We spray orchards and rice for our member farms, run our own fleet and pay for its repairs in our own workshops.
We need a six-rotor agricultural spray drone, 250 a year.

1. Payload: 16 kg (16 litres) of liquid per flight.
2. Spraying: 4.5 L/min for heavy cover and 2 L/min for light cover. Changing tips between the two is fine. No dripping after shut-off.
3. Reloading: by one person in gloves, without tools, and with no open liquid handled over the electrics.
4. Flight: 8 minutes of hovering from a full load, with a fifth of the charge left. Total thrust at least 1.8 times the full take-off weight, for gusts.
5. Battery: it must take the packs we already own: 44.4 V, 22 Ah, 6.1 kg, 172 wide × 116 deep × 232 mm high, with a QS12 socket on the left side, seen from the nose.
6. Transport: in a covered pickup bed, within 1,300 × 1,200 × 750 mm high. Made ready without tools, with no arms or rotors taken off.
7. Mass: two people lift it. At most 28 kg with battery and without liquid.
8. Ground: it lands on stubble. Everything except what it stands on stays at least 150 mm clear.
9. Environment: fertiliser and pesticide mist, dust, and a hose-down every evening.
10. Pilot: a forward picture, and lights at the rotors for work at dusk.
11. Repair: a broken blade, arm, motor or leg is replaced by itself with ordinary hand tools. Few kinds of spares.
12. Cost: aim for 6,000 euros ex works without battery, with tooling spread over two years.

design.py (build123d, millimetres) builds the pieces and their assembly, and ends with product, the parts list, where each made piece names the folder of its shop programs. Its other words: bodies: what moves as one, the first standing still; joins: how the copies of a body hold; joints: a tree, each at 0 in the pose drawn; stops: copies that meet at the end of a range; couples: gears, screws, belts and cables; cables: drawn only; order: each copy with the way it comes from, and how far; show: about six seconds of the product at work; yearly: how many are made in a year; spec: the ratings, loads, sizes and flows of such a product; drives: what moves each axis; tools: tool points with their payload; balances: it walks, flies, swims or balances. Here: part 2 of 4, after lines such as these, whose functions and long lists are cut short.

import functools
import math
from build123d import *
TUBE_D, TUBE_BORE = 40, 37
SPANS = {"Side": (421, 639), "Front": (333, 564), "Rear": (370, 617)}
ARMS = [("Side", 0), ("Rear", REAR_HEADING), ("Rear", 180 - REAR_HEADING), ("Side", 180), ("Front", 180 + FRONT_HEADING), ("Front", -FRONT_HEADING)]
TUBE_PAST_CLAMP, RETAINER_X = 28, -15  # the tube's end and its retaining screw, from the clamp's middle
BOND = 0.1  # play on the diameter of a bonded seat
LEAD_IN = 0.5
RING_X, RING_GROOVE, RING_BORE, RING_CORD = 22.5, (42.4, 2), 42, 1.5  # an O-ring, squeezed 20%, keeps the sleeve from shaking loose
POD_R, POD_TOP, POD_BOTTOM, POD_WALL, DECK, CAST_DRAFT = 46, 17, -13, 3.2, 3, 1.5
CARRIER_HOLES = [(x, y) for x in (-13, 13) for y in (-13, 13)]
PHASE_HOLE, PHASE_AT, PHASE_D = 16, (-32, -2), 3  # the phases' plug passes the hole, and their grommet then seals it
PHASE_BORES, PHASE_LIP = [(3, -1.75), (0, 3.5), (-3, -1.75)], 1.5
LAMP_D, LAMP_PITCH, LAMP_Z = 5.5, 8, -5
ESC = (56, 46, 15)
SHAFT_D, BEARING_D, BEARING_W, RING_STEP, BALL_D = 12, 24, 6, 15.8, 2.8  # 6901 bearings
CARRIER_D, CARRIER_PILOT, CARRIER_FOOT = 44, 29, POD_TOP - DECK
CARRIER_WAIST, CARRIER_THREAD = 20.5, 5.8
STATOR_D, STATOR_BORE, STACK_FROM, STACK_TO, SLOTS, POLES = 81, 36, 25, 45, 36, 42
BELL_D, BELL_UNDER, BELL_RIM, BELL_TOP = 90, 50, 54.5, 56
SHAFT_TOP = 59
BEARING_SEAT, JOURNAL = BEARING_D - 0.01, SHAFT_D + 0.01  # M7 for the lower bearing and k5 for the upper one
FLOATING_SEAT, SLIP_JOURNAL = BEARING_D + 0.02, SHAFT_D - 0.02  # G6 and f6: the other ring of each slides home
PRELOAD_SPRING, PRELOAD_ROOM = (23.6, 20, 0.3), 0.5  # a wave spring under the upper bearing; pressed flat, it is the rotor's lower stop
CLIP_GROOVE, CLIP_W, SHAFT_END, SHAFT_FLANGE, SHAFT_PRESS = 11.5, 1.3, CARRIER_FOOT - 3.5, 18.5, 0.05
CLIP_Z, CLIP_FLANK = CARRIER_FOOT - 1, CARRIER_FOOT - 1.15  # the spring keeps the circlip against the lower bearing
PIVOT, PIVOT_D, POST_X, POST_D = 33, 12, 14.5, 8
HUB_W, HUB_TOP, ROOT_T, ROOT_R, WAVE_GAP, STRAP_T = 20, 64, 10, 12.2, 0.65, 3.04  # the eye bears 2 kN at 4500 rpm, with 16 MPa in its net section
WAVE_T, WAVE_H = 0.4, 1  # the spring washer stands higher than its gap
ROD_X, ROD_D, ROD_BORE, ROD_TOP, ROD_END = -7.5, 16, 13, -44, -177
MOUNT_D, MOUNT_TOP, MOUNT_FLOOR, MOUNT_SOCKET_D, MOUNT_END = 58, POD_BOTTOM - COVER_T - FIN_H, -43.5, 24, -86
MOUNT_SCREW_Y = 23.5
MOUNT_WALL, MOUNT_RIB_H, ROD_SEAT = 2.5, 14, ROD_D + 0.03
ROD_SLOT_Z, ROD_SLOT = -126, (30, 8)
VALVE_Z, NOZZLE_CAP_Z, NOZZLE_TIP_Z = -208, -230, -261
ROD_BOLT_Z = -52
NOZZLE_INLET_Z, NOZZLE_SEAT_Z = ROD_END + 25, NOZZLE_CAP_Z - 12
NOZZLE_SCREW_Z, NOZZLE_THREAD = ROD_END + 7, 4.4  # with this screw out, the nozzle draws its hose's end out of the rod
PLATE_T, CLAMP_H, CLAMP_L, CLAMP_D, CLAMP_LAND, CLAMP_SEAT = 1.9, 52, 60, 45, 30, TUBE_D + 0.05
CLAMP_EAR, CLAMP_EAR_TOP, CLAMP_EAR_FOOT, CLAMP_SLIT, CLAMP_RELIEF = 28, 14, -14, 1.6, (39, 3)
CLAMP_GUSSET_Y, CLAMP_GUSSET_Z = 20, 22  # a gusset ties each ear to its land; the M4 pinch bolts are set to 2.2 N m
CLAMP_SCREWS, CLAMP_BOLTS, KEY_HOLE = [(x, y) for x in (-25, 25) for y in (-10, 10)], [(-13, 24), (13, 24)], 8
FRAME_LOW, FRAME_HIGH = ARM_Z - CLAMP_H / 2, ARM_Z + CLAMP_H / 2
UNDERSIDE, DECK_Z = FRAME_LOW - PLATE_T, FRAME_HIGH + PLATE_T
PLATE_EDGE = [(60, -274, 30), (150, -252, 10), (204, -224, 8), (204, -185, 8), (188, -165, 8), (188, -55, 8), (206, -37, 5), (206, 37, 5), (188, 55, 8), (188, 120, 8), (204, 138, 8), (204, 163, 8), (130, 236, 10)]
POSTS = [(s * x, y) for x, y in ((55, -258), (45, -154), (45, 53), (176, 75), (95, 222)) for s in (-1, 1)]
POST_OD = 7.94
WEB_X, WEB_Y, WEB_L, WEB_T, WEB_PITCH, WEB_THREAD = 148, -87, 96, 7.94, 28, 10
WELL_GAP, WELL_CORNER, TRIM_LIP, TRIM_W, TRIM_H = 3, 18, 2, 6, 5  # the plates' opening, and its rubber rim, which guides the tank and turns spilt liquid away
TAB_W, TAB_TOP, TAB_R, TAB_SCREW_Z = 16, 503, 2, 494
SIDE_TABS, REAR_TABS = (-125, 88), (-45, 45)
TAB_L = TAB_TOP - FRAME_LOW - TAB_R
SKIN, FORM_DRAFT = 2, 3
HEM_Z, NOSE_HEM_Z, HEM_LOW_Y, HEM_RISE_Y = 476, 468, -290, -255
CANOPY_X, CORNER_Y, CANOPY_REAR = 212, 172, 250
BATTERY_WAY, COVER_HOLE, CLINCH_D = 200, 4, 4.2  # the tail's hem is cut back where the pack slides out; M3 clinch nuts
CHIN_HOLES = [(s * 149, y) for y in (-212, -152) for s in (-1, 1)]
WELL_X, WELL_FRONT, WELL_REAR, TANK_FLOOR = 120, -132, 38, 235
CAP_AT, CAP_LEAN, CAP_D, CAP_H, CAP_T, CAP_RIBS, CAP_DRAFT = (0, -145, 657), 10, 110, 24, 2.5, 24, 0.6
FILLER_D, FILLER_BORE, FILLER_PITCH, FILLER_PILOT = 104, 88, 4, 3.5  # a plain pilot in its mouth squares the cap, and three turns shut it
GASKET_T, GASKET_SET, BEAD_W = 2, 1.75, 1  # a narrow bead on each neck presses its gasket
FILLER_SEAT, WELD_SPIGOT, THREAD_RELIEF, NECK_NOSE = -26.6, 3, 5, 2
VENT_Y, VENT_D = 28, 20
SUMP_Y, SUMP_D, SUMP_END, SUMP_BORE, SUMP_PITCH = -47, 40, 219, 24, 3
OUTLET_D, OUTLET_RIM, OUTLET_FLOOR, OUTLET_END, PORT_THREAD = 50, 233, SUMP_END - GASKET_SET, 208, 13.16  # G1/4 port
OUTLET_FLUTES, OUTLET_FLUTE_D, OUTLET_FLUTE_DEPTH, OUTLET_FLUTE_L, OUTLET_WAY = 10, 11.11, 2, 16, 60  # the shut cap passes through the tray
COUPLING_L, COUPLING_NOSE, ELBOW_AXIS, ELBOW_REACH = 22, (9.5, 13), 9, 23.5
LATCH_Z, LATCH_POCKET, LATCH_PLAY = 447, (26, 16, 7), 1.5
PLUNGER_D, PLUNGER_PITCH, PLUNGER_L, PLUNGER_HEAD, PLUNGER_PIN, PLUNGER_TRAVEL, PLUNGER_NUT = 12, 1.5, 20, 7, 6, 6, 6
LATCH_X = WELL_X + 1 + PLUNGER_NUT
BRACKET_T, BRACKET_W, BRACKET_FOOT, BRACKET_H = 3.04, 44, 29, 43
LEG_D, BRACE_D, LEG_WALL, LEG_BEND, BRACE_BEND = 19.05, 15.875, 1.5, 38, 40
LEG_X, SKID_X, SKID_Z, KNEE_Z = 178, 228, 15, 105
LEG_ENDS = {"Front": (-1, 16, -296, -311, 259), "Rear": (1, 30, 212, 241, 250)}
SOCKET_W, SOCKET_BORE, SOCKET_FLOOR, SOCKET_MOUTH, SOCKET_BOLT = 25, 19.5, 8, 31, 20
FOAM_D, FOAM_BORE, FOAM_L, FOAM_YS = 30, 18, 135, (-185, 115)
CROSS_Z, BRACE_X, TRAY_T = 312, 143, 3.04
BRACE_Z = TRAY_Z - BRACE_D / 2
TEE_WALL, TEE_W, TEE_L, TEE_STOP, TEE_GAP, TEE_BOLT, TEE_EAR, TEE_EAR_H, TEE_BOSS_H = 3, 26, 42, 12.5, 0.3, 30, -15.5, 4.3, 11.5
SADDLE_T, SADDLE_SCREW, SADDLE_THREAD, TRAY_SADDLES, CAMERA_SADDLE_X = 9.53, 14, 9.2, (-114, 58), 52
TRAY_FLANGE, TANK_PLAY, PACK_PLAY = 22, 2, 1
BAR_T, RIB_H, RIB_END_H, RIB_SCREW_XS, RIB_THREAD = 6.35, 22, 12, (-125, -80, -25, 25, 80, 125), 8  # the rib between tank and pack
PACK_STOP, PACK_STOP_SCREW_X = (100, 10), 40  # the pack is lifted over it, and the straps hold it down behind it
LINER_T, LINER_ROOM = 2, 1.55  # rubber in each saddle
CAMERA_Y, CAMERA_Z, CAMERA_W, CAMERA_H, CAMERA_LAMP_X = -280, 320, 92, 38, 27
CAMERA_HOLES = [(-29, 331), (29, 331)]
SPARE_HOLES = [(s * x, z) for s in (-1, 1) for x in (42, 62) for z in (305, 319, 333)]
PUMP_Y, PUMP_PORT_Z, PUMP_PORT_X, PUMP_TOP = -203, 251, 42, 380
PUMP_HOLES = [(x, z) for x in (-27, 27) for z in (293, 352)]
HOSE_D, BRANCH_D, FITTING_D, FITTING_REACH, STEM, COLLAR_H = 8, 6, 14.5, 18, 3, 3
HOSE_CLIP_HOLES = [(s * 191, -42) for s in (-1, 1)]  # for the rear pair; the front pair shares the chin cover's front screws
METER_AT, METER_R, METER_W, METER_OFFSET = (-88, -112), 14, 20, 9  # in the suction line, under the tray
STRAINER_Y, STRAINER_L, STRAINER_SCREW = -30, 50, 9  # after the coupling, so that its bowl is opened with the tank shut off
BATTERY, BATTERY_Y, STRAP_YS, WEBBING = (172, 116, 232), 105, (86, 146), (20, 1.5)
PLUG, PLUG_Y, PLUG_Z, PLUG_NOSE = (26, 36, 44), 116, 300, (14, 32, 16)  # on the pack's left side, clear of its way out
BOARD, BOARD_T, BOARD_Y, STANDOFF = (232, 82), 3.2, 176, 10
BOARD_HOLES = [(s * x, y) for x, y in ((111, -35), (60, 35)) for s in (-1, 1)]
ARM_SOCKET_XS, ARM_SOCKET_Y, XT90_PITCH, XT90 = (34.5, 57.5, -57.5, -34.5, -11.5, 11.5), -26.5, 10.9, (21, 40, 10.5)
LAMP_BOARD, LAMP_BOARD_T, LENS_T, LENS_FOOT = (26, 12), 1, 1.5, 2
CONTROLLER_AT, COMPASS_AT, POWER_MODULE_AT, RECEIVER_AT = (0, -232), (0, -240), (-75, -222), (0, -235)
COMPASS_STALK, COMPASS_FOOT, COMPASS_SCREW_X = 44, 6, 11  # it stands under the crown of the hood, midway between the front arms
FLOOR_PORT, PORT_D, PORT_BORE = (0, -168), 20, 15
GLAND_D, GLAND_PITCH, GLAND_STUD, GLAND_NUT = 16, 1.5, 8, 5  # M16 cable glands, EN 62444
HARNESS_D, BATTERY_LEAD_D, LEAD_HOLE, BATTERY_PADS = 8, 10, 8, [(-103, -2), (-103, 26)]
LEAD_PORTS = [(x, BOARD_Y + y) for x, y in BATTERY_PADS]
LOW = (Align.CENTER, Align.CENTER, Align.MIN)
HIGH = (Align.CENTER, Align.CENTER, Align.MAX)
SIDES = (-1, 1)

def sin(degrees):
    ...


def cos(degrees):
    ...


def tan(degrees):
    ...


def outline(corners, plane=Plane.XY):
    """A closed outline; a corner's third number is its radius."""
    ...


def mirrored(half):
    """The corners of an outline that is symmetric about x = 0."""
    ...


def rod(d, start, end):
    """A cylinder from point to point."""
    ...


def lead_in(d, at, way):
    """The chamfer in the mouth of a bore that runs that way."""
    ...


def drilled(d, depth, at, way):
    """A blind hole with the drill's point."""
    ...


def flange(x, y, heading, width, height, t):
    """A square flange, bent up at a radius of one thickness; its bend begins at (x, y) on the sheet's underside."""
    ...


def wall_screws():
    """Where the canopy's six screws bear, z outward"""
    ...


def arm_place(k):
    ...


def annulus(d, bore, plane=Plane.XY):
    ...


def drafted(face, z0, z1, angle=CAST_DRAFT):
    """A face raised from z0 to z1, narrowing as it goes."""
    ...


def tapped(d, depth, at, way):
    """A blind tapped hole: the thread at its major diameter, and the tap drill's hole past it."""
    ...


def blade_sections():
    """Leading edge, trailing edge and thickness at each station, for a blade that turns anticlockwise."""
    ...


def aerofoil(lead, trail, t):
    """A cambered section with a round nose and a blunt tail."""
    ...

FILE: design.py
def blade_pockets():
    """Three grooves that core out the thick neck from below"""
    with BuildPart() as grooves:
        for y, start, roof in ((6, 7.5, 1.5), (0, 10, 0.8), (-6, 8, 0)):
            with BuildSketch(Plane.XY.offset(-8)):
                with Locations(((start + 38) / 2, y)):
                    SlotOverall(38 - start, 2.6)
            extrude(amount=8 + roof, taper=3)
    return grooves.part


@functools.cache
def make_blade_ccw():
    with BuildPart() as blade:
        add(Solid.make_loft([aerofoil(*s) for s in blade_sections()]))
        revolve(outline([(0, -ROOT_T / 2), (ROOT_R - 0.1, -ROOT_T / 2), (ROOT_R, 0), (ROOT_R - 0.1, ROOT_T / 2), (0, ROOT_T / 2)], Plane.XZ), Axis.Z)
        Cylinder(PIVOT_D / 2 + 0.1, 2 * ROOT_T, mode=Mode.SUBTRACT)
        add(blade_pockets(), mode=Mode.SUBTRACT)
    return blade.part


def make_blade_cw():
    with BuildPart() as blade:
        add(mirror(make_blade_ccw(), Plane.XZ, mode=Mode.PRIVATE))
    return blade.part


# ---------------------------------------------------------------- inside the pod

CARRIER_OUTSIDE = [(CARRIER_PILOT / 2 - 0.5, CARRIER_FOOT), (CARRIER_PILOT / 2, CARRIER_FOOT + 0.5), (CARRIER_PILOT / 2, POD_TOP), (CARRIER_D / 2, POD_TOP), (CARRIER_D / 2, STACK_FROM),
                   ((STATOR_BORE - BOND) / 2, STACK_FROM), ((STATOR_BORE - BOND) / 2, STACK_TO - 0.6), ((STATOR_BORE - BOND) / 2 - 0.6, STACK_TO)]
SPRING_SEAT = STACK_TO - BEARING_W - PRELOAD_ROOM
CARRIER_INSIDE = [(BEARING_D / 2 + 0.4, STACK_TO), (FLOATING_SEAT / 2, STACK_TO - 0.4), (FLOATING_SEAT / 2, SPRING_SEAT), (CARRIER_WAIST / 2, SPRING_SEAT),
                  (CARRIER_WAIST / 2, CARRIER_FOOT + BEARING_W), (BEARING_SEAT / 2, CARRIER_FOOT + BEARING_W), (BEARING_SEAT / 2, CARRIER_FOOT + 0.4), (BEARING_D / 2 + 0.4, CARRIER_FOOT)]


def make_carrier():
    with BuildPart() as carrier:
        revolve(outline(CARRIER_OUTSIDE + CARRIER_INSIDE, Plane.XZ), Axis.Z)
        add([tapped(3, CARRIER_THREAD, (x, y, POD_TOP), (0, 0, 1)) for x, y in CARRIER_HOLES], mode=Mode.SUBTRACT)
    return carrier.part


SHAFT_LOWER = [(SHAFT_D / 2 - 0.5, SHAFT_END), (SLIP_JOURNAL / 2, SHAFT_END + 0.5), (SLIP_JOURNAL / 2, STACK_TO - BEARING_W - 1), (JOURNAL / 2, STACK_TO - BEARING_W), (JOURNAL / 2, STACK_TO),
               (RING_STEP / 2 - 0.2, STACK_TO), (RING_STEP / 2 - 0.2, STACK_TO + 1.5), (SHAFT_FLANGE / 2, STACK_TO + 1.5), (SHAFT_FLANGE / 2, BELL_UNDER)]
SHAFT_UPPER = [((SHAFT_D + SHAFT_PRESS) / 2, BELL_UNDER), ((SHAFT_D + SHAFT_PRESS) / 2, SHAFT_TOP - 0.5), (SHAFT_D / 2 - 0.5, SHAFT_TOP)]


def make_shaft():
    with BuildPart() as shaft:
        revolve(outline([(0, SHAFT_END), *SHAFT_LOWER, *SHAFT_UPPER, (0, SHAFT_TOP)], Plane.XZ), Axis.Z)
        extrude(annulus(SHAFT_D + 2, CLIP_GROOVE, Plane.XY.offset(CLIP_FLANK)), CLIP_W, mode=Mode.SUBTRACT)
        add(tapped(4, 10, (0, 0, SHAFT_TOP), (0, 0, -1)), mode=Mode.SUBTRACT)
    return shaft.part


def make_stator():
    with BuildPart() as stator:
        with BuildSketch(Plane.XY.offset(STACK_FROM)):
            Circle(29)
            Circle(25.5, mode=Mode.SUBTRACT)
            Circle(STATOR_BORE / 2 + 2.5)
            with PolarLocations(23, 6):
                Rectangle(7, 4)
            with PolarLocations(34.5, SLOTS):
                Rectangle(12, 3)
            Circle(STATOR_BORE / 2, mode=Mode.SUBTRACT)
        extrude(amount=STACK_TO - STACK_FROM)
        with PolarLocations(34.5, SLOTS):
            with Locations((0, 0, (STACK_FROM + STACK_TO) / 2)):
                Box(8.5, 4.7, STACK_TO - STACK_FROM + 7)  # coils
    return stator.part


def block(size, corner=3):
    """The case of a bought unit, standing on z = 0."""
    with BuildPart() as case:
        with BuildSketch():
            RectangleRounded(*size[:2], corner)
        extrude(amount=size[2])
        chamfer(case.faces().sort_by(Axis.Z)[-1].edges(), min(1, size[2] / 4))
    return case.part


def make_speed_controller():
    return block(ESC)


def make_plug(size):
    """A plug in its socket, lying along y on z = 0; one bevelled corner keys it."""
    w, length, h = size
    with BuildPart() as plug:
        extrude(outline([(-w / 2, 0), (w / 2, 0), (w / 2, 0.7 * h), (w / 2 - 0.3 * h, h), (-w / 2, h)], Plane.XZ), length / 2, both=True)
    return plug.part


def make_lens():
    """Three light pipes on a strip, with a foot at each end for the board."""
    w, h = LAMP_BOARD
    with BuildPart() as lens:
        add(drafted(outline([(x * w / 2, y * h / 2, 1.5) for x, y in ((-1, -1), (1, -1), (1, 1), (-1, 1))]), 0, -LENS_T))
        with GridLocations(LAMP_PITCH, 0, 3, 1):
            Cone(LAMP_D / 2 - 0.1, LAMP_D / 2 - 0.2, 3, align=LOW)
        with Locations(*[(s * (w / 2 - 1.2), 0, -LENS_T) for s in SIDES]):
            Box(1.5, h - 4, LENS_FOOT, align=HIGH)
    return lens.part


def make_lamp_board():
    with BuildPart() as board:
        Box(*LAMP_BOARD, LAMP_BOARD_T, align=LOW)
    return board.part


# ---------------------------------------------------------------- drop rod and nozzle


def mount_room():
    with BuildPart() as room:
        with Locations((0, 0, MOUNT_TOP)):
            Cone(MOUNT_D / 2 - MOUNT_WALL - 0.4, MOUNT_D / 2 - MOUNT_WALL, MOUNT_TOP - MOUNT_FLOOR - MOUNT_WALL, align=HIGH)
        with Locations(*[(0, s * MOUNT_SCREW_Y, MOUNT_TOP) for s in SIDES]):
            Cone(4.5, 4.1, MOUNT_TOP - MOUNT_FLOOR, align=HIGH, mode=Mode.SUBTRACT)
        with BuildSketch(Plane.XY.offset(MOUNT_FLOOR + MOUNT_WALL)):  # ribs take a knock on the nozzle
            for angle in (45, -45):
                Rectangle(MOUNT_D, 2, rotation=angle)
        extrude(amount=MOUNT_RIB_H, taper=0.7, mode=Mode.SUBTRACT)
    return room.part


def mount_moulding():
    r, socket, bore = MOUNT_D / 2, MOUNT_SOCKET_D / 2, ROD_D / 2
    with BuildPart() as mount:
        revolve(outline([(0, MOUNT_TOP), (r, MOUNT_TOP), (r - 0.4, MOUNT_FLOOR, 2), (socket, MOUNT_FLOOR, 1.5), (socket - 0.5, MOUNT_END, 0.8), (bore + 0.6, MOUNT_END), (bore - 0.2, MOUNT_END + 0.8), (bore - 0.6, ROD_TOP), (0, ROD_TOP)], Plane.XZ), Axis.Z)
        add(mount_room(), mode=Mode.SUBTRACT)
        with Locations(*[(0, s * MOUNT_SCREW_Y, MOUNT_FLOOR) for s in SIDES]):
            Cone(2, 1.7, MOUNT_TOP - MOUNT_FLOOR, align=LOW, mode=Mode.SUBTRACT)
    return mount.part


def make_rod_mount():
    """The seat's point breaks into the cup and drains it."""
    with BuildPart() as mount:
        add(mount_moulding())
        add([drilled(ROD_SEAT, ROD_TOP - MOUNT_END, (0, 0, MOUNT_END), (0, 0, 1)), rod(3.2, (-MOUNT_SOCKET_D, 0, ROD_BOLT_Z), (MOUNT_SOCKET_D, 0, ROD_BOLT_Z))], mode=Mode.SUBTRACT)
    return mount.part


def make_drop_rod():
    with BuildPart() as tube:
        extrude(annulus(ROD_D, ROD_BORE, Plane.XY.offset(ROD_END)), ROD_TOP - ROD_END)
        with BuildSketch(Plane.YZ):
            with Locations((0, ROD_SLOT_Z)):
                SlotOverall(*ROD_SLOT, rotation=90)  # the hose goes in here
        extrude(amount=-ROD_D, mode=Mode.SUBTRACT)
        add([rod(3.2, (-ROD_D, 0, ROD_BOLT_Z), (ROD_D, 0, ROD_BOLT_Z)), rod(3.2, (-ROD_D, 0, NOZZLE_SCREW_Z), (0, 0, NOZZLE_SCREW_Z))], mode=Mode.SUBTRACT)
    return tube.part


def bayonet():
    """The two lugs that the quarter-turn cap locks on."""
    return rod(4, (0, -11, NOZZLE_CAP_Z - 6), (0, 11, NOZZLE_CAP_Z - 6))


NOZZLE_BUSH = [(x - (ROD_BORE - BOND) / 2, 0, NOZZLE_SCREW_Z) for x in (0, NOZZLE_THREAD)]


def make_nozzle_body():
    with BuildPart() as body:
        revolve(outline([(0, NOZZLE_INLET_Z), ((ROD_BORE - BOND) / 2, NOZZLE_INLET_Z), ((ROD_BORE - BOND) / 2, ROD_END), (8.5, ROD_END), (8.5, NOZZLE_SEAT_Z), (0, NOZZLE_SEAT_Z)], Plane.XZ), Axis.Z)
        with BuildSketch(Plane.XY.offset(ROD_END)):
            Ellipse(15, 10)
        extrude(amount=-3)
        revolve(outline([(0, VALVE_Z), (0, VALVE_Z + 7), (-12, VALVE_Z + 8), (-12, VALVE_Z + 12), (-16, VALVE_Z + 12), (-16, VALVE_Z + 15, 1), (-27, VALVE_Z + 15, 2), (-27, VALVE_Z + 9), (-40, VALVE_Z + 8.5, 2), (-40, VALVE_Z)], Plane.XZ),
                Axis((0, 0, VALVE_Z), (1, 0, 0)))  # the anti-drip valve under its nut
        with Locations(Plane((-21, 0, VALVE_Z), z_dir=(1, 0, 0))):
            with PolarLocations(15, 8):
                Box(3.5, 3, 9)
        add(bayonet())
        with Locations((0, 0, NOZZLE_INLET_Z)):
            Cylinder(BRANCH_D / 2 + 0.05, 12, align=HIGH, mode=Mode.SUBTRACT)
            Cylinder(1.5, 100, align=HIGH, mode=Mode.SUBTRACT)
        add(rod(3, *NOZZLE_BUSH), mode=Mode.SUBTRACT)
    return body.part


def make_nozzle_cap():
    top, floor = NOZZLE_CAP_Z, NOZZLE_SEAT_Z - 3
    with BuildPart() as cap:
        revolve(outline([(8.5, top), (14.5, top, 1.5), (14.5, top - 16, 2), (10.5, top - 17), (10, top - 24, 1), (6, top - 24), (6, floor), (8.5, floor)], Plane.XZ), Axis.Z)
        for s in SIDES:  # wings
            extrude(outline([(s * 9, top - 5), (s * 17, top - 5, 2), (s * 19.5, top - 23, 2), (s * 9, top - 21)], Plane.XZ), 1.8, both=True)
        add(bayonet(), mode=Mode.SUBTRACT)
    return cap.part


def make_nozzle_tip():
    with BuildPart() as tip:
        revolve(outline([(2, NOZZLE_SEAT_Z), (8, NOZZLE_SEAT_Z), (8, NOZZLE_SEAT_Z - 3), (5.9, NOZZLE_SEAT_Z - 3), (5.9, NOZZLE_TIP_Z, 3), (0.6, NOZZLE_TIP_Z), (0.6, NOZZLE_TIP_Z + 3), (2, NOZZLE_TIP_Z + 5)], Plane.XZ), Axis.Z)
        with Locations((0, 0, NOZZLE_TIP_Z)):
            Box(14, 1.2, 3, mode=Mode.SUBTRACT)
    return tip.part


# ---------------------------------------------------------------- centre frame

def clamp_places():
    """The middle of each arm's root clamp, in the arm's directions."""
    return [arm_place(k) * Pos(X=-SPANS[kind][1]) for k, (kind, _) in enumerate(ARMS)]


def at_clamps(spots):
    """Where these spots of every root clamp lie in the plates."""
    return [tuple((place * Pos(*at)).position)[:2] for place in clamp_places() for at in spots]


def clamp_section():
    """A tube with a land for each plate and an ear for the pinch bolts."""
    with BuildSketch() as section:
        Circle(CLAMP_D / 2)
        RectangleRounded(CLAMP_LAND, CLAMP_H, 1)
        add(outline([(0, CLAMP_EAR_FOOT), (CLAMP_EAR, CLAMP_EAR_FOOT, 1), (CLAMP_EAR, CLAMP_EAR_TOP, 1), (0, CLAMP_EAR_TOP)]))
        add(outline([(CLAMP_LAND / 2, -CLAMP_GUSSET_Z), (CLAMP_GUSSET_Y, CLAMP_EAR_FOOT), (CLAMP_GUSSET_Y, CLAMP_EAR_TOP), (CLAMP_LAND / 2, CLAMP_GUSSET_Z)]))
    return section.sketch.face()


def make_root_clamp():
    """A long slit socket, which takes the arm's moment into both plates as shear."""
    mouth = (CLAMP_L / 2, 0, 0)
    with BuildPart() as clamp:
        extrude(Plane.YZ * clamp_section(), CLAMP_L / 2, both=True)
        add([rod(TUBE_BORE, (-CLAMP_L / 2, 0, 0), mouth), rod(CLAMP_SEAT, (-TUBE_PAST_CLAMP, 0, 0), mouth), lead_in(CLAMP_SEAT, mouth, (-1, 0, 0))], mode=Mode.SUBTRACT)
        Box(CLAMP_L, CLAMP_EAR, CLAMP_SLIT, align=(Align.CENTER, Align.MIN, Align.CENTER), mode=Mode.SUBTRACT)
        with Locations((0, 0, -CLAMP_H / 2)):  # room for the heads of the leg socket's screws
            Box(CLAMP_RELIEF[0], CLAMP_D, CLAMP_RELIEF[1], align=LOW, mode=Mode.SUBTRACT)
        with Locations(*CLAMP_SCREWS):
            Cylinder(2.5, CLAMP_H, mode=Mode.SUBTRACT)
        with Locations(*CLAMP_BOLTS):
            Cylinder(2.25, CLAMP_EAR_TOP, align=LOW, mode=Mode.SUBTRACT)
            Cylinder(2, -CLAMP_EAR_FOOT, align=HIGH, mode=Mode.SUBTRACT)
        with Locations((RETAINER_X, 0)):
            Cylinder(1.5, CLAMP_H, align=LOW, mode=Mode.SUBTRACT)
    return clamp.part


WEB_HOLES = [(n - 1.5) * WEB_PITCH for n in range(4)]
WEB_SCREWS = [(s * WEB_X, WEB_Y + y) for s in SIDES for y in WEB_HOLES]


def make_side_web():
    """Carries the shear between the plates beside the tank; its height lies along y."""
    with BuildPart() as web:
        with BuildSketch():
            RectangleRounded(WEB_L, CLAMP_H, 1)
            with GridLocations(WEB_PITCH, 0, 3, 1):
                RectangleRounded(WEB_PITCH - 9, CLAMP_H - 14, 6, mode=Mode.SUBTRACT)
        extrude(amount=WEB_T)
        add([tapped(4, WEB_THREAD, (x, s * CLAMP_H / 2, WEB_T / 2), (0, -s, 0)) for x in WEB_HOLES for s in SIDES], mode=Mode.SUBTRACT)
    return web.part


def well_opening(out=0):
    """The tank's way through the plates."""
    gap, r = WELL_GAP + out, WELL_CORNER + out
    return outline(mirrored([(WELL_X + gap, WELL_FRONT - gap, r), (WELL_X + gap, WELL_REAR + gap, r)]))


def plate_outline(holes, windows=()):
    """A centre plate's plan, with the holes that both have."""
    with BuildSketch() as plan:
        add(outline(mirrored(PLATE_EDGE)))
        add(well_opening(), mode=Mode.SUBTRACT)
        for window in windows:
            add(outline(window), mode=Mode.SUBTRACT)
        for d, spots in ((5.3, at_clamps(CLAMP_SCREWS)), (4.5, POSTS + WEB_SCREWS), *holes):
            with Locations(*spots):
                Circle(d / 2, mode=Mode.SUBTRACT)
    return plan.sketch


COMPASS_SCREWS = [(COMPASS_AT[0] + s * COMPASS_SCREW_X, COMPASS_AT[1]) for s in SIDES]


def make_top_plate():
    """The arms' compression flange, and an unbroken roof over the electrics."""
    with BuildPart() as plate:
        extrude(plate_outline([(3.4, at_clamps([(RETAINER_X, 0)]) + COMPASS_SCREWS), (KEY_HOLE, [*at_clamps(CLAMP_BOLTS), COMPASS_AT])]), PLATE_T)
    return plate.part


def make_deck_trim():
    with BuildPart() as trim:
        extrude(well_opening(TRIM_W), TRIM_H)
        extrude(well_opening(), -2 * PLATE_T)
        extrude(well_opening(-TRIM_LIP), TRIM_H, both=True, mode=Mode.SUBTRACT)
    return trim.part


def tabs():
    """Each tab for the canopy: its frame (x outward), and how far out its bend begins."""
    def start(wall):
        return wall - (SKIN + TAB_R + PLATE_T + sin(FORM_DRAFT) * (FRAME_LOW + TAB_R - HEM_Z)) / cos(FORM_DRAFT)
    return [(Location((0, y, 0), (0, 0, 90 - 90 * s)), start(CANOPY_X)) for s in SIDES for y in SIDE_TABS] + [(Location((x, 0, 0), (0, 0, 90)), start(CANOPY_REAR)) for x in REAR_TABS]


def bottom_outline():
    sockets = [tuple((socket_place(end, s) * Pos(Y=y)).position)[:2] for s in SIDES for end in LEG_ENDS for y in socket_screws(end)]
    window = mirrored([(75, 64, 12), (75, 126, 12)])  # a hand reaches the arms' plugs from below
    return plate_outline([(4.5, sockets), (3.4, [(x, BOARD_Y + y) for x, y in BOARD_HOLES]), (PORT_D, [FLOOR_PORT]), (GLAND_D + 0.3, LEAD_PORTS)], [window])


def make_bottom_plate():
    bend, outer = 90 + FORM_DRAFT, TAB_R + PLATE_T
    with BuildPart() as plate:
        extrude(bottom_outline(), PLATE_T)
        for place, start in tabs():
            with BuildSketch(Plane(place * Location(Plane.XZ))):
                with Locations((start, outer)):
                    Circle(outer)
                    Circle(TAB_R, mode=Mode.SUBTRACT)
                    Polygon((0, 0), (0, -10), (10, -10), (10, 10 * tan(FORM_DRAFT)), align=None, mode=Mode.INTERSECT)
                with Locations((start, 0)):
                    Rectangle(25, PLATE_T, align=(Align.MAX, Align.MIN))
                with Locations(Location((start, outer), bend - 90) * Pos(X=TAB_R)):
                    Rectangle(PLATE_T, TAB_L, align=(Align.MIN, Align.MIN))
            extrude(amount=TAB_W / 2, both=True)
        with Locations(*[Pos(Z=-UNDERSIDE) * place for place in wall_screws()], *CHIN_HOLES, *HOSE_CLIP_HOLES):
            Cylinder(CLINCH_D / 2, 12, mode=Mode.SUBTRACT)
    return plate.part


def make_post():
    r = POST_OD / 2
    with BuildPart() as post:
        Cylinder(r, CLAMP_H, align=LOW)
        chamfer(post.edges().filter_by(GeomType.CIRCLE), 0.3)
        add([tapped(4, 10, (0, 0, 0), (0, 0, 1)), tapped(4, 10, (0, 0, CLAMP_H), (0, 0, -1))], mode=Mode.SUBTRACT)
    return post.part


def make_distribution_board():
    with BuildPart() as board:
        with BuildSketch():
            RectangleRounded(*BOARD, 3)
            with Locations(*BOARD_HOLES):
                Circle(1.6, mode=Mode.SUBTRACT)
            with Locations(*BATTERY_PADS):
                Circle(LEAD_HOLE / 2, mode=Mode.SUBTRACT)
            with Locations(*[(x + s * XT90_PITCH / 2, ARM_SOCKET_Y) for x in ARM_SOCKET_XS for s in SIDES]):
                Circle(1.9, mode=Mode.SUBTRACT)
        extrude(amount=BOARD_T)
    return board.part


# ---------------------------------------------------------------- landing gear; side is 1 on the right and -1 on the left

def leg_at(end, z, side=1):
    """Where a leg's axis lies at that height."""
    way, rake, knee, *_ = LEG_ENDS[end]
    return Vector(side * LEG_X, knee - way * (z - KNEE_Z) * tan(rake), z)


def leg_up(end):
    way, rake, *_ = LEG_ENDS[end]
    return Vector(0, -way * sin(rake), cos(rake))


def leg_path(side):
    front, rear = ([leg_at(end, UNDERSIDE, side) - leg_up(end) * SOCKET_FLOOR, leg_at(end, KNEE_Z, side), Vector(side * SKID_X, LEG_ENDS[end][3], SKID_Z)] for end in LEG_ENDS)
    return front + rear[::-1]


def brace_end(end, side):
    """The tee clamp's middle and the brace's bend; the brace leaves square to the leg."""
    way, rake, _, _, z = LEG_ENDS[end]
    tee = leg_at(end, z, side)
    return tee, Vector(side * BRACE_X, tee.Y - way * (z - BRACE_Z) / tan(rake), BRACE_Z)


def brace_tee(end, side):
    """A tee clamp's place: x along the brace, y along the leg."""
    tee, bend = brace_end(end, side)
    return Plane(tee, x_dir=bend - tee, z_dir=(bend - tee).cross(leg_up(end))).location


def brace_path(side):
    front, rear = ([(brace_tee(end, side) * Pos(X=TEE_STOP + 0.5)).position, brace_end(end, side)[1]] for end in LEG_ENDS)
    return front + rear[::-1]


CROSS_Y = leg_at("Front", CROSS_Z).Y
CROSS_L = 2 * (LEG_X - TEE_STOP - 0.5)


def bent_tube(points, d, radius):
    edges, at = [], points[0]
    for a, b, c in zip(points, points[1:], points[2:]):
        into, out = (b - a).normalized(), (c - b).normalized()
        half = into.get_angle(out) / 2
        start, end = b - into * radius * tan(half), b + out * radius * tan(half)
        edges += [Edge.make_line(at, start), Edge.make_three_point_arc(start, b + (out - into).normalized() * radius * (1 / cos(half) - 1), end)]
        at = end
    with BuildPart() as tube:
        sweep(annulus(d, d - 2 * LEG_WALL, Plane(points[0], z_dir=points[1] - points[0])), Wire([*edges, Edge.make_line(at, points[-1])]))
    return tube.part


def leg_bolts(side):
    return [leg_at(end, UNDERSIDE, side) - leg_up(end) * SOCKET_BOLT for end in LEG_ENDS]


def leg_holes(side):
    """For the sockets' bolts, and for the pegs that locate the tee clamps"""
    return [(at, Vector(1, 0, 0)) for at in leg_bolts(side)] + [(tee.position, Plane(tee).z_dir) for tee in tee_places() if tee.position.X * side > 0]


def brace_holes(side):
    return [((brace_tee(end, side) * Pos(X=TEE_BOLT)).position, Plane(brace_tee(end, side)).z_dir) for end in LEG_ENDS]


def make_right_leg():
    with BuildPart() as leg:
        add(bent_tube(leg_path(1), LEG_D, LEG_BEND))
        add([rod(3.4, at - way * 15, at + way * 15) for at, way in leg_holes(1)], mode=Mode.SUBTRACT)
    return leg.part


def make_right_brace():
    with BuildPart() as brace:
        add(bent_tube(brace_path(1), BRACE_D, BRACE_BEND))
        add([rod(3.4, at - way * 15, at + way * 15) for at, way in brace_holes(1)], mode=Mode.SUBTRACT)
    return brace.part


def make_left_leg():
    with BuildPart() as leg:
        add(mirror(make_right_leg(), Plane.YZ, mode=Mode.PRIVATE))
    return leg.part


def make_left_brace():
    with BuildPart() as brace:
        add(mirror(make_right_brace(), Plane.YZ, mode=Mode.PRIVATE))
    return brace.part


def make_cross_tube():
    with BuildPart() as tube:
        extrude(annulus(BRACE_D, BRACE_D - 2 * LEG_WALL, Plane.YZ), CROSS_L / 2, both=True)
        with GridLocations(2 * (LEG_X - TEE_BOLT), 0, 2, 1):
            Cylinder(1.7, 2 * BRACE_D, mode=Mode.SUBTRACT)
    return tube.part


CROSS_PLACE = Plane((0, CROSS_Y, CROSS_Z), x_dir=(1, 0, 0), z_dir=Vector(1, 0, 0).cross(leg_up("Front"))).location


def tee_places():
    return [brace_tee(end, s) for s in SIDES for end in LEG_ENDS] + [CROSS_PLACE * Rot(Z=a) * Pos(X=-LEG_X) for a in (0, 180)]


def tee_room():
    """The seats of leg and brace in one half of a tee clamp, round its locating peg."""
    peg = Solid.make_cone(1.5, 1.6, 3, Plane((0, 0, LEG_D / 2 - 2)))
    return rod(LEG_D, (0, -TEE_W / 2, 0), (0, TEE_W / 2, 0)).cut(peg).fuse(rod(BRACE_D, (TEE_STOP, 0, 0), (TEE_L, 0, 0)))


def make_tee_half():
    with BuildPart() as half:
        add(rod(LEG_D + 2 * TEE_WALL, (0, -TEE_W / 2, 0), (0, TEE_W / 2, 0)))
        add(rod(BRACE_D + 2 * TEE_WALL, (0, 0, 0), (TEE_L, 0, 0)))
        with BuildSketch():
            with Locations((TEE_EAR / 2, 0)):
                SlotCenterToCenter(-TEE_EAR, 11)
        extrude(amount=TEE_EAR_H, taper=2)
        with Locations((TEE_BOLT, 0)):
            Cone(4.2, 3.9, TEE_BOSS_H, align=LOW)
        split(bisect_by=Plane.XY.offset(TEE_GAP))
        add(tee_room(), mode=Mode.SUBTRACT)
        with Locations((TEE_EAR, 0), (TEE_BOLT, 0)):
            Cylinder(1.7, 30, mode=Mode.SUBTRACT)
    return half.part

def socket_place(end, side):
    """Under the bottom plate; the leg comes in from below and from the socket's own -y."""
    return Location(leg_at(end, UNDERSIDE, side), (0, 0, 90 + 90 * LEG_ENDS[end][0]))


def socket_screws(end):
    return round(-9 - 28 * tan(LEG_ENDS[end][1])), 14


def socket_down(end):
    rake = LEG_ENDS[end][1]
    return Vector(0, -sin(rake), -cos(rake))


def socket_outline(end):
    rake, (outer, inner) = LEG_ENDS[end][1], socket_screws(end)
    lips = [(-SOCKET_MOUTH * sin(rake) + s * SOCKET_W / 2 * cos(rake), -SOCKET_MOUTH * cos(rake) - s * SOCKET_W / 2 * sin(rake), 1) for s in SIDES]
    return [(outer - 5.5, 0, 1), (outer - 5.5, -15, 5), *lips, (9.5, -13, 3), (inner + 5, -13, 2), (inner + 5, 0, 1)]


def make_leg_socket(end):
    down, across = socket_down(end), Vector(SOCKET_W, 0, 0)
    with BuildPart() as socket:
        extrude(outline(socket_outline(end), Plane.YZ), SOCKET_W / 2, both=True)
        with Locations(Plane(down * SOCKET_MOUTH, z_dir=-down)):
            Cylinder(SOCKET_BORE / 2, 2 * (SOCKET_MOUTH - SOCKET_FLOOR), mode=Mode.SUBTRACT)
            with Locations((0, 0, SOCKET_MOUTH - SOCKET_FLOOR)):
                Cone(SOCKET_BORE / 2, 0, SOCKET_BORE / 2 * tan(31), align=LOW, mode=Mode.SUBTRACT)
        add([rod(3.4, down * SOCKET_BOLT - across, down * SOCKET_BOLT + across), lead_in(SOCKET_BORE, down * SOCKET_MOUTH, -down)], mode=Mode.SUBTRACT)
        add([tapped(4, 7.5, (0, y, 0), (0, 0, -1)) for y in socket_screws(end)], mode=Mode.SUBTRACT)
    return socket.part


def make_skid_sleeve():
    with BuildPart() as sleeve:
        extrude(annulus(FOAM_D, FOAM_BORE), FOAM_L / 2, both=True)
    return sleeve.part


def make_saddle():
    """Seats on a plate, and its liner presses a brace tube against it; the tube's axis is z, and the plate lies toward +y."""
    r, seat = BRACE_D / 2, BRACE_D / 2 + LINER_ROOM
    with BuildPart() as saddle:
        with BuildSketch():
            add(outline(mirrored([(SADDLE_SCREW + 4.5, r, 1), (SADDLE_SCREW + 4.5, -4, 3), (7.5, -seat - 3.5, 6)])))
            Circle(seat, mode=Mode.SUBTRACT)
            Rectangle(2 * seat, BRACE_D, align=(Align.CENTER, Align.MIN), mode=Mode.SUBTRACT)
        extrude(amount=SADDLE_T)
        add([tapped(3, SADDLE_THREAD, (s * SADDLE_SCREW, r, SADDLE_T / 2), (0, -1, 0)) for s in SIDES], mode=Mode.SUBTRACT)
    return saddle.part


def make_saddle_liner():
    seat = BRACE_D / 2 + LINER_ROOM
    with BuildPart() as liner:
        extrude(annulus(2 * seat, 2 * (seat - LINER_T)), 4.5, both=True)
        split(bisect_by=Plane.XZ)
    return liner.part


def saddle_places():
    """Under the tray, then behind the camera plate."""
    tray = [Plane((s * BRACE_X, y, BRACE_Z), x_dir=(1, 0, 0), z_dir=(0, -1, 0)) for s in SIDES for y in TRAY_SADDLES]
    return [p.location for p in tray + [Plane((s * CAMERA_SADDLE_X, CROSS_Y, CROSS_Z), x_dir=(0, 0, 1), z_dir=(1, 0, 0)) for s in SIDES]]


TRAY_FRONT, TRAY_SIDE, PACK_SIDE = WELL_FRONT - TANK_PLAY + TRAY_T, WELL_X + TANK_PLAY - TRAY_T, BATTERY[0] / 2 + PACK_PLAY - TRAY_T
RIB_Y, PACK_STOP_Y = WELL_REAR + TANK_PLAY + BAR_T / 2, BATTERY_Y + (BATTERY[1] + PACK_STOP[1]) / 2 + PACK_PLAY
TRAY_FLANGES = [(0, TRAY_FRONT, -90, 250, TRAY_FLANGE), *[(s * x, y, 90 - 90 * s, width, TRAY_FLANGE) for x, y, width in ((TRAY_SIDE, -34, 116), (PACK_SIDE, 118, 90)) for s in SIDES]]
STRAINER_SCREWS = [(METER_AT[0], STRAINER_Y + s * STRAINER_SCREW) for s in SIDES]
COUNTERSINK = 6.8  # for ISO 10642 M3


def tray_floor():
    (front, rear), ear, end = TRAY_SADDLES, BRACE_X + SADDLE_SCREW + 6.5, PACK_STOP_Y + 7
    edge = [(130, TRAY_FRONT, 3), (136, front - 7, 4), (ear, front - 7, 5), (ear, front + 16, 5), (TRAY_SIDE, front + 16, 2.5), (TRAY_SIDE, rear - 28, 2.5), (ear, rear - 28, 5), (ear, rear + 9, 5), (PACK_SIDE, rear + 9, 2.5), (PACK_SIDE, end, 8)]
    with BuildSketch() as floor:
        add(outline(mirrored(edge)))
        with Locations((0, SUMP_Y)):
            Circle(OUTLET_WAY / 2, mode=Mode.SUBTRACT)
        with Locations(*[(s * BRACE_X + t * SADDLE_SCREW, y) for s in SIDES for t in SIDES for y in TRAY_SADDLES], *[(x, RIB_Y) for x in RIB_SCREW_XS], *[(s * PACK_STOP_SCREW_X, PACK_STOP_Y) for s in SIDES]):
            Circle(1.7, mode=Mode.SUBTRACT)
        with Locations(*[(s * 59, SUMP_Y) for s in SIDES]):
            RectangleRounded(38, 110, 10, mode=Mode.SUBTRACT)
        with Locations(*[(s * 34, BATTERY_Y + 16) for s in SIDES]):
            RectangleRounded(52, 66, 10, mode=Mode.SUBTRACT)
    return floor.sketch


def make_tray():
    """Carries tank and battery; its flanges stiffen it and guide both."""
    with BuildPart() as tray:
        extrude(tray_floor(), TRAY_T)
        add([flange(*sizes, TRAY_T) for sizes in TRAY_FLANGES])
        with Locations(*[(x, y, TRAY_T) for x, y in STRAINER_SCREWS]):
            CounterSinkHole(1.7, COUNTERSINK / 2, counter_sink_angle=90)
    return tray.part


def make_tray_rib():
    """The beam from brace to brace that the tray hangs on, and the pack's front stop"""
    end = BRACE_X + 6
    with BuildPart() as rib:
        extrude(outline(mirrored([(end, 0, 1), (end, RIB_END_H, 3), (BATTERY[0] / 2, RIB_H, 20)])), BAR_T)
        add([tapped(3, RIB_THREAD, (x, 0, BAR_T / 2), (0, 1, 0)) for x in RIB_SCREW_XS], mode=Mode.SUBTRACT)
    return rib.part


def make_pack_stop():
    with BuildPart() as stop:
        with BuildSketch():
            RectangleRounded(*PACK_STOP, 2)
            with GridLocations(2 * PACK_STOP_SCREW_X, 0, 2, 1):
                Circle(1.5, mode=Mode.SUBTRACT)
        extrude(amount=BAR_T)
    return stop.part


BRACKET_FLANGE = (2 * BRACKET_T, 0, 180, BRACKET_W, BRACKET_H)


def bracket_foot():
    with BuildSketch() as foot:
        add(outline([(2 * BRACKET_T, -BRACKET_W / 2), (BRACKET_FOOT, -BRACKET_W / 2, 4), (BRACKET_FOOT, BRACKET_W / 2, 4), (2 * BRACKET_T, BRACKET_W / 2)]))
        with Locations(*[(WEB_X - LATCH_X, y) for y in WEB_HOLES[1:3]]):
            Circle(2.25, mode=Mode.SUBTRACT)
    return foot.sketch


def make_latch_bracket():
    """Hangs on two screws of a side web; its back faces the tank, and z points down"""
    z = UNDERSIDE - LATCH_Z
    with BuildPart() as bracket:
        extrude(bracket_foot(), BRACKET_T)
        add(flange(*BRACKET_FLANGE, BRACKET_T))
        add(rod(PLUNGER_D + 0.3, (0, 0, z), (BRACKET_T, 0, z)), mode=Mode.SUBTRACT)
    return bracket.part


CAMERA_PLATE_Y = CROSS_Y - BRACE_D / 2
CAMERA_PLATE_PLACE = Plane.XZ.offset(-CAMERA_PLATE_Y).location


def make_camera_plate():
    with BuildPart() as plate:
        with BuildSketch():
            add(outline(mirrored([(68, 287, 6), (68, 340, 6), (46, 348, 6), (40, 365, 5)])))
            with Locations(*CAMERA_HOLES, *PUMP_HOLES, *SPARE_HOLES, *[(s * CAMERA_SADDLE_X, CROSS_Z + t * SADDLE_SCREW) for s in SIDES for t in SIDES]):
                Circle(1.7, mode=Mode.SUBTRACT)
            with Locations((0, CAMERA_HOLES[0][1])):
                Circle(4, mode=Mode.SUBTRACT)  # for the camera's lead
        extrude(amount=PLATE_T)
    return plate.part


# ---------------------------------------------------------------- tank fittings


def make_outlet_cap():
    r, thread = OUTLET_D / 2, SUMP_D / 2
    with BuildPart() as cap:
        revolve(outline([(PORT_THREAD / 2, OUTLET_END), (r - 2, OUTLET_END), (r, OUTLET_END + 2), (r, OUTLET_RIM - 0.5), (r - 0.5, OUTLET_RIM), (thread, OUTLET_RIM), (thread, OUTLET_FLOOR + THREAD_RELIEF), (thread + 0.2, OUTLET_FLOOR + THREAD_RELIEF),
                         (thread + 0.2, OUTLET_FLOOR), (PORT_THREAD / 2, OUTLET_FLOOR)], Plane.XZ), Axis.Z)
        with BuildSketch(Plane.XY.offset(OUTLET_END)):
            with PolarLocations(r - OUTLET_FLUTE_DEPTH + OUTLET_FLUTE_D / 2, OUTLET_FLUTES):
                Circle(OUTLET_FLUTE_D / 2)
        extrude(amount=OUTLET_FLUTE_L, mode=Mode.SUBTRACT)
    return cap.part


def make_gasket(d, bore):
    with BuildPart() as gasket:
        extrude(annulus(d, bore), GASKET_T)
    return gasket.part


def make_filler_gasket():
    return make_gasket(FILLER_D + 0.6, FILLER_BORE - 3)


def make_outlet_gasket():
    return make_gasket(SUMP_D + 0.6, SUMP_BORE)


def make_strainer():
    """Its ports lie along y, and its bowl unscrews downward."""
    with BuildPart() as strainer:
        Box(24, 28, METER_W)
        add(rod(13, (0, -STRAINER_L / 2, 0), (0, STRAINER_L / 2, 0)))
        with BuildSketch(Plane.XY.offset(-METER_W / 2)):
            Circle(10.5)
            with PolarLocations(10.5, 8):
                Rectangle(2.5, 2.5)
        extrude(amount=-28)
        with Locations(Plane.XZ):
            Cylinder(2.5, STRAINER_L, mode=Mode.SUBTRACT)
            with Locations(*[(0, 0, s * (STRAINER_L / 2 - 5)) for s in SIDES]):
                Cylinder(HOSE_D / 2 + 0.05, 10, mode=Mode.SUBTRACT)
        with Locations(*[(0, s * STRAINER_SCREW, METER_W / 2) for s in SIDES]):
            Cylinder(1.5, 6, align=HIGH, mode=Mode.SUBTRACT)
    return strainer.part


def make_breather():
    with BuildPart() as breather:
        revolve(outline([(0, 7), (VENT_D / 2, 7, 3), (VENT_D / 2, 0), (6.1, 0), (6.1, -CAP_T), (6.5, -CAP_T), (5.5, -7), (3, -7), (3, 4), (0, 4)], Plane.XZ), Axis.Z)
    return breather.part


def make_outlet_coupling():
    """The tank's half of the dry-break coupling, stud up."""
    with BuildPart() as coupling:
        with BuildSketch():
            RegularPolygon(9.5, 6, major_radius=False)
        extrude(amount=-5.5)
        Cylinder(PORT_THREAD / 2, 7, align=LOW)
        Cylinder(9, COUPLING_L, align=HIGH)
        with Locations((10, 0, -COUPLING_L)):
            Box(6, 12, 9, align=LOW)  # thumb latch
        Cylinder(2.8, 2 * COUPLING_L, mode=Mode.SUBTRACT)
        with Locations((0, 0, -COUPLING_L)):
            Cylinder(COUPLING_NOSE[0] / 2 + 0.03, COUPLING_NOSE[1], align=LOW, mode=Mode.SUBTRACT)
    return coupling.part


def make_outlet_elbow():
    """The hose's half, which swivels in the other."""
    with BuildPart() as elbow:
        Cylinder(COUPLING_NOSE[0] / 2, COUPLING_NOSE[1], align=LOW)
        chamfer(elbow.edges().sort_by(Axis.Z)[-1], LEAD_IN)
        Cylinder(FITTING_D / 2, ELBOW_AXIS + FITTING_D / 2, align=HIGH)
        add(rod(FITTING_D - 0.5, (0, 0, -ELBOW_AXIS), (-ELBOW_REACH, 0, -ELBOW_AXIS)))
        add([rod(5.6, (0, 0, COUPLING_NOSE[1]), (0, 0, -ELBOW_AXIS - 3)), rod(5, (0, 0, -ELBOW_AXIS), (-10, 0, -ELBOW_AXIS)), rod(HOSE_D + 0.1, (-6, 0, -ELBOW_AXIS), (-ELBOW_REACH, 0, -ELBOW_AXIS))], mode=Mode.SUBTRACT)
    return elbow.part


def make_latch_body():
    """The index plunger's thread begins at z = 0, and its pin points to -z."""
    with BuildPart() as body:
        Cylinder(PLUNGER_D / 2, PLUNGER_L, align=LOW)
        chamfer(body.edges().group_by(Axis.Z)[0], LEAD_IN)
        with BuildSketch(Plane.XY.offset(PLUNGER_L)):
            RegularPolygon(7, 6, major_radius=False)
        extrude(amount=PLUNGER_HEAD)
        Cylinder(PLUNGER_PIN / 2 + 0.03, 4 * PLUNGER_L, mode=Mode.SUBTRACT)
    return body.part


def make_latch_pin():
    r, knob = PLUNGER_PIN / 2, PLUNGER_L + PLUNGER_HEAD
    with BuildPart() as pin:
        revolve(outline([(0, -PLUNGER_TRAVEL), (r, -PLUNGER_TRAVEL, 0.5), (r, knob), (7.5, knob), (7.5, knob + 9, 5), (12.5, knob + 14, 2), (12.5, knob + 24, 6), (0, knob + 24)], Plane.XZ), Axis.Z)
    return pin.part


# ---------------------------------------------------------------- bought units

def port(hose, way, shift=0):
    """One leg of a push-in fitting, from its waist out and back along its bore."""
    r, seat = (FITTING_D - HOSE_D + hose) / 2, hose / 2 + 0.05
    return [(way * (x + shift), *rest) for x, *rest in [(4, 5.2), (7, r), (FITTING_REACH, r, 0.8), (FITTING_REACH, hose / 2 + 1), (FITTING_REACH - 5, hose / 2 + 1), (FITTING_REACH - 5, seat), (4, seat), (4, 2)]]


def make_union(outlet=HOSE_D):
    with BuildPart() as union:
        revolve(outline(port(outlet, 1) + port(HOSE_D, -1)[::-1]), Axis.X)
    return union.part


def make_tee():
    """The run lies along x and the stem along +y."""
    with BuildPart() as tee:
        add(make_union())
        revolve(outline([(r, y, *rest) for y, r, *rest in [(3, 4), *port(HOSE_D, 1, STEM), (3, 2)]]), Axis.Y)
        add(rod(3.6, (0, 0, 0), (0, 8, 0)), mode=Mode.SUBTRACT)
        with BuildSketch():  # fixing lugs
            with Locations(*[(s * 9.5, 9.5) for s in SIDES]):
                Circle(4)
                Circle(1.6, mode=Mode.SUBTRACT)
        extrude(amount=2.5, both=True)
    return tee.part


def make_collar(hose=HOSE_D):
    with BuildPart() as collar:
        extrude(annulus(FITTING_D - HOSE_D + hose - 0.5, hose + 0.1, Plane.YZ.offset(FITTING_REACH)), COLLAR_H)
        extrude(annulus(hose + 2, hose + 0.1, Plane.YZ.offset(FITTING_REACH)), -5)
    return collar.part


def make_flow_meter():
    with BuildPart() as meter:
        Cylinder(6.5, 44)
        with Locations((0, -METER_OFFSET, 0)):
            Cylinder(METER_R, METER_W, rotation=(0, 90, 0))
        Cylinder(2.5, 44, mode=Mode.SUBTRACT)
        with Locations((0, 0, -17), (0, 0, 17)):
            Cylinder(HOSE_D / 2 + 0.05, 10, mode=Mode.SUBTRACT)
    return meter.part


def make_lead_gland():
    """Seals and grips one of the pack's leads, so that a pull doesn't reach the board; its stud points up."""
    with BuildPart() as gland:
        revolve(outline([(0, GLAND_STUD), (GLAND_D / 2, GLAND_STUD), (GLAND_D / 2, -9), (9.2, -9), (9.2, -23, 3.5), (0, -23)], Plane.XZ), Axis.Z)
        for z, high in ((0, 5), (-9, 9)):
            with BuildSketch(Plane.XY.offset(z)):
                RegularPolygon(9.5, 6, major_radius=False)
            extrude(amount=-high)
        Cylinder(BATTERY_LEAD_D / 2, 50, mode=Mode.SUBTRACT)
    return gland.part


def make_pump_case():
    """About its shaft: motor cover, crank case, valve head and pressure switch, from the top down."""
    back = CAMERA_PLATE_Y - PUMP_Y
    with BuildPart() as pump:
        for size, z in (((44, 44, 45), PUMP_TOP - 45), ((38, 40, 68), 268), ((42, 44, 32), 238), ((32, 28, 22), 218)):
            add(Pos(Z=z) * block(size, 5))
        for z in sorted({z for _, z in PUMP_HOLES}):
            with Locations((0, back, z)):
                Box(64, 28, 8, align=(Align.CENTER, Align.MIN, Align.CENTER))
        with Locations(Plane.XZ.offset(22)):
            with Locations((-14, 252), (14, 252), (0, 242.5)):
                Cylinder(2.5, 3)  # the head's screws
            with Locations((0, PUMP_TOP - 18)):
                Box(28, 20, 2, mode=Mode.SUBTRACT)  # the motor cover's sunk panel
        with Locations((0, 0, PUMP_TOP)):
            Cylinder(9, 2)  # bearing boss
            with GridLocations(32, 32, 2, 2):
                Cylinder(2.5, 3)  # the cover's screws
        with Locations((0, 0, 340)):
            Cylinder(19, 34, align=LOW, mode=Mode.SUBTRACT)
            Cylinder(3.05, 45, align=HIGH, mode=Mode.SUBTRACT)
        add(rod(5, (-25, 0, PUMP_PORT_Z), (25, 0, PUMP_PORT_Z)), mode=Mode.SUBTRACT)
        add([rod(3, (x, back, z), (x, back + 9, z)) for x, z in PUMP_HOLES], mode=Mode.SUBTRACT)
    return pump.part


def make_pump_rotor():
    with BuildPart() as rotor:
        with Locations((0, 0, 340.03)):
            Cylinder(18.5, 33.94, align=LOW)
            Cylinder(3, 44, align=HIGH)
    return rotor.part


def make_pump_nut():
    with BuildPart() as nut:
        revolve(outline([(21, HOSE_D / 2 + 0.05), (21, 12.5), (PUMP_PORT_X, 12.5, 3), (PUMP_PORT_X, HOSE_D / 2 + 0.05)]), Axis.X)
        with BuildSketch(Plane.YZ.offset(22)):
            with PolarLocations(12.5, 10):
                Rectangle(3, 3)
        extrude(amount=15)
    return nut.part


CAMERA_PLACE = Plane.XZ.offset(-CAMERA_Y).location * Pos(Y=CAMERA_Z)
CAMERA_BACK = CAMERA_Y - CAMERA_PLATE_Y + PLATE_T


def make_camera():
    """Its face is z = 0; the bracket behind it reaches the plate."""
    with BuildPart() as camera:
        with BuildSketch():
            SlotOverall(CAMERA_W - 2, CAMERA_H - 2)
        extrude(amount=-22)
        with Locations((0, 1, CAMERA_BACK)):
            Box(68, 30, -CAMERA_BACK - 20, align=LOW)
        with Locations(*[(x, z - CAMERA_Z, CAMERA_BACK) for x, z in CAMERA_HOLES]):
            Cylinder(1.5, 9, align=LOW, mode=Mode.SUBTRACT)
    return camera.part


def make_camera_bezel():
    with BuildPart() as bezel:
        with BuildSketch():
            SlotOverall(CAMERA_W, CAMERA_H)
            with Locations((0, CAMERA_H / 2)):
                Trapezoid(56, 8, 60)
            SlotOverall(CAMERA_W - 11, CAMERA_H - 13, mode=Mode.SUBTRACT)
        extrude(amount=4)
    return bezel.part


def make_camera_eye(d):
    with BuildPart() as eye:
        Cylinder(d / 2, 3, align=LOW)
        fillet(eye.edges().sort_by(Axis.Z)[-1], 2)
        Cylinder(9, 0.8, align=LOW)  # its rim
    return eye.part


def make_battery():
    with BuildPart() as battery:
        add(block(BATTERY, 8))
        chamfer(battery.faces().sort_by(Axis.Z)[0].edges(), 2)
        with Locations((-BATTERY[0] / 2, PLUG_Y - BATTERY_Y, PLUG_Z - TANK_FLOOR)):
            Box(*PLUG_NOSE, align=(Align.MIN, Align.CENTER, Align.CENTER), mode=Mode.SUBTRACT)  # QS12 socket
        with BuildSketch(Plane.XY.offset(BATTERY[2] - 50)):  # handle
            with Locations((0, BATTERY[1] / 2)):
                RectangleRounded(116, 72, 16)
                RectangleRounded(96, 52, 8, mode=Mode.SUBTRACT)
        extrude(amount=18)
    return battery.part


def make_battery_plug():
    """Its nose points to +x, and its leads leave upward."""
    with BuildPart() as plug:
        Box(PLUG_NOSE[0], PLUG_NOSE[1] + 0.06, PLUG_NOSE[2] + 0.06, align=(Align.MIN, Align.CENTER, Align.CENTER))
        Box(*PLUG, align=(Align.MAX, Align.CENTER, Align.CENTER))
    return plug.part


def make_battery_strap():
    """Round the pack, its guides and the tray."""
    (w, t), guide, top = WEBBING, PACK_SIDE + 2 * TRAY_T, BATTERY[2] + TRAY_T
    with BuildPart() as strap:
        for out, mode in ((t, Mode.ADD), (0, Mode.SUBTRACT)):
            extrude(outline(mirrored([(guide + out, -out, 2 * TRAY_T + out), (guide + out, TRAY_FLANGE), (BATTERY[0] / 2 + out, top + out, 1 + out)]), Plane.XZ), w / 2, both=True, mode=mode)
    return strap.part


def make_compass():
    """A puck on a hollow stalk, whose foot lines and covers its lead's hole in the deck."""
    top = COMPASS_STALK + 15
    with BuildPart() as compass:
        revolve(outline([(2.5, -4), (KEY_HOLE / 2 - 0.2, -4, 0.5), (KEY_HOLE / 2 - 0.2, 0), (16, 0), (16, COMPASS_FOOT + 1, 1),
                         (6, COMPASS_FOOT + 1), (6, COMPASS_STALK), (25, COMPASS_STALK), (25, top, 5), (0, top), (0, COMPASS_STALK), (2.5, COMPASS_STALK)], Plane.XZ), Axis.Z)
        with GridLocations(2 * COMPASS_SCREW_X, 0, 2, 1):
            Cylinder(1.5, COMPASS_FOOT, align=LOW, mode=Mode.SUBTRACT)
    return compass.part


def make_damping_pad():
    with BuildPart() as pad:
        with BuildSketch():
            RectangleRounded(70, 44, 4)
        extrude(amount=4)
    return pad.part


# ---------------------------------------------------------------- standard parts

HEADS = {("ISO7380", 3): (5.7, 1.65, 2), ("ISO7380", 4): (7.6, 2.2, 2.5), ("ISO7380", 5): (9.5, 2.75, 3), ("ISO4762", 3): (5.5, 3, 2.5), ("ISO4762", 4): (7, 4, 3)}


@functools.cache
def make_screw(standard, d, length):
    across, high, key = HEADS[standard, d]
    head = [(across / 2, 0.15 * high), (0.4 * across, 0.6 * high), (0.25 * across, high)] if standard == "ISO7380" else [(across / 2, 0.9 * high), (0.45 * across, high)]
    with BuildPart() as screw:
        revolve(outline([(0, -length), (0.39 * d, -length), (d / 2, 0.12 * d - length), (d / 2, 0), (across / 2, 0), *head, (0, high)], Plane.XZ), Axis.Z)
        with BuildSketch(Plane.XY.offset(high)):
            RegularPolygon(key / 2, 6, major_radius=False)
        extrude(amount=-0.55 * high, mode=Mode.SUBTRACT)
    return screw.part


def make_sunk_screw():
    """ISO 10642 M3 x 8."""
    with BuildPart() as screw:
        revolve(outline([(0, -8), (1.2, -8), (1.5, -7.7), (1.5, -1.86), (3.36, 0), (0, 0)], Plane.XZ), Axis.Z)
        with BuildSketch():
            RegularPolygon(1, 6, major_radius=False)
        extrude(amount=-1.1, mode=Mode.SUBTRACT)
    return screw.part


def make_hexagon(d, flats, high, collar=0):
    """A standoff or a thin nut, or with a collar a nylon-insert nut."""
    with BuildPart() as nut:
        with BuildSketch():
            RegularPolygon(flats / 2, 6, major_radius=False)
        extrude(amount=high)
        Cylinder(0.47 * flats, high + collar, align=LOW)
        Cylinder(d / 2, high + collar, align=LOW, mode=Mode.SUBTRACT)
    return nut.part


def make_ring(d, bore, high):
    with BuildPart() as ring:
        extrude(annulus(d, bore), high)
    return ring.part


def ball_row(play=0):
    return Solid.make_torus((SHAFT_D + BEARING_D) / 4, BALL_D / 2 + play, Plane.XY.offset(BEARING_W / 2))


def make_inner_ring():
    with BuildPart() as ring:
        extrude(annulus(RING_STEP, SHAFT_D), BEARING_W)
        add(ball_row(0.03), mode=Mode.SUBTRACT)
    return ring.part


def make_outer_ring():
    with BuildPart() as ring:
        extrude(annulus(BEARING_D, RING_STEP + 0.6), BEARING_W)
        add(ball_row())
    return ring.part


def make_clinch_nut():
    with BuildPart() as nut:
        revolve(outline([(1.5, -0.9), (CLINCH_D / 2, -0.9), (CLINCH_D / 2, 0), (3.15, 0), (3.15, 1.5), (1.5, 1.5)], Plane.XZ), Axis.Z)
    return nut.part


def make_sleeve_ring():
    """Stretched onto its groove."""
    with BuildPart() as ring:
        Torus((RING_GROOVE[0] + RING_CORD) / 2, RING_CORD / 2)
    return ring.part


def make_wave_washer():
    """Bowed, as it is before the strap presses it down."""
    rise = WAVE_H - WAVE_T
    with BuildPart() as washer:
        with BuildSketch(Plane.XZ):
            with BuildLine():
                low = ThreePointArc((-9, 0), (0, rise), (9, 0))
                high = ThreePointArc((-9, WAVE_T), (0, WAVE_H), (9, WAVE_T))
                Line(low @ 0, high @ 0), Line(low @ 1, high @ 1)
            make_face()
        extrude(amount=10, both=True)
        extrude(annulus(17.5, PIVOT_D + 0.5), WAVE_H + 1, both=True, mode=Mode.INTERSECT)
    return washer.part


def make_preload_spring():
    """Three waves, at their working height."""
    d, bore, t = PRELOAD_SPRING
    wave = (PRELOAD_ROOM - t) / 2
    rims = [Edge.make_spline([(r * cos(a), r * sin(a), wave + wave * cos(3 * a)) for a in range(0, 360, 10)], periodic=True) for r in (bore / 2, d / 2)]
    with BuildPart() as spring:
        extrude(Face.make_surface_from_curves(*rims), t, dir=(0, 0, 1))
    return spring.part


def make_grommet(hole, bore):
    r, rim = hole / 2, hole / 2 + 1.5
    with BuildPart() as grommet:
        revolve(outline([(bore / 2, 2, 0.4), (rim, 2, 0.8), (rim, 0, 0.8), (r, 0), (r, -2), (rim, -2, 0.8), (rim, -4, 0.8), (bore / 2, -4, 0.4)], Plane.XZ), Axis.Z)
    return grommet.part


def make_phase_grommet():
    """Snaps into the pod's deck, which lies under z = 0, and grips each lead in a bore of its own"""
    r, lip = PHASE_HOLE / 2, PHASE_LIP
    with BuildPart() as grommet:
        revolve(outline([(0, lip), (r + lip, lip, 0.8), (r + lip, 0), (r, 0), (r, -DECK), (r + lip, -DECK), (r + lip, -DECK - lip, 0.8), (0, -DECK - lip)], Plane.XZ), Axis.Z)
        with Locations(*PHASE_BORES):
            Hole(PHASE_D / 2)
    return grommet.part
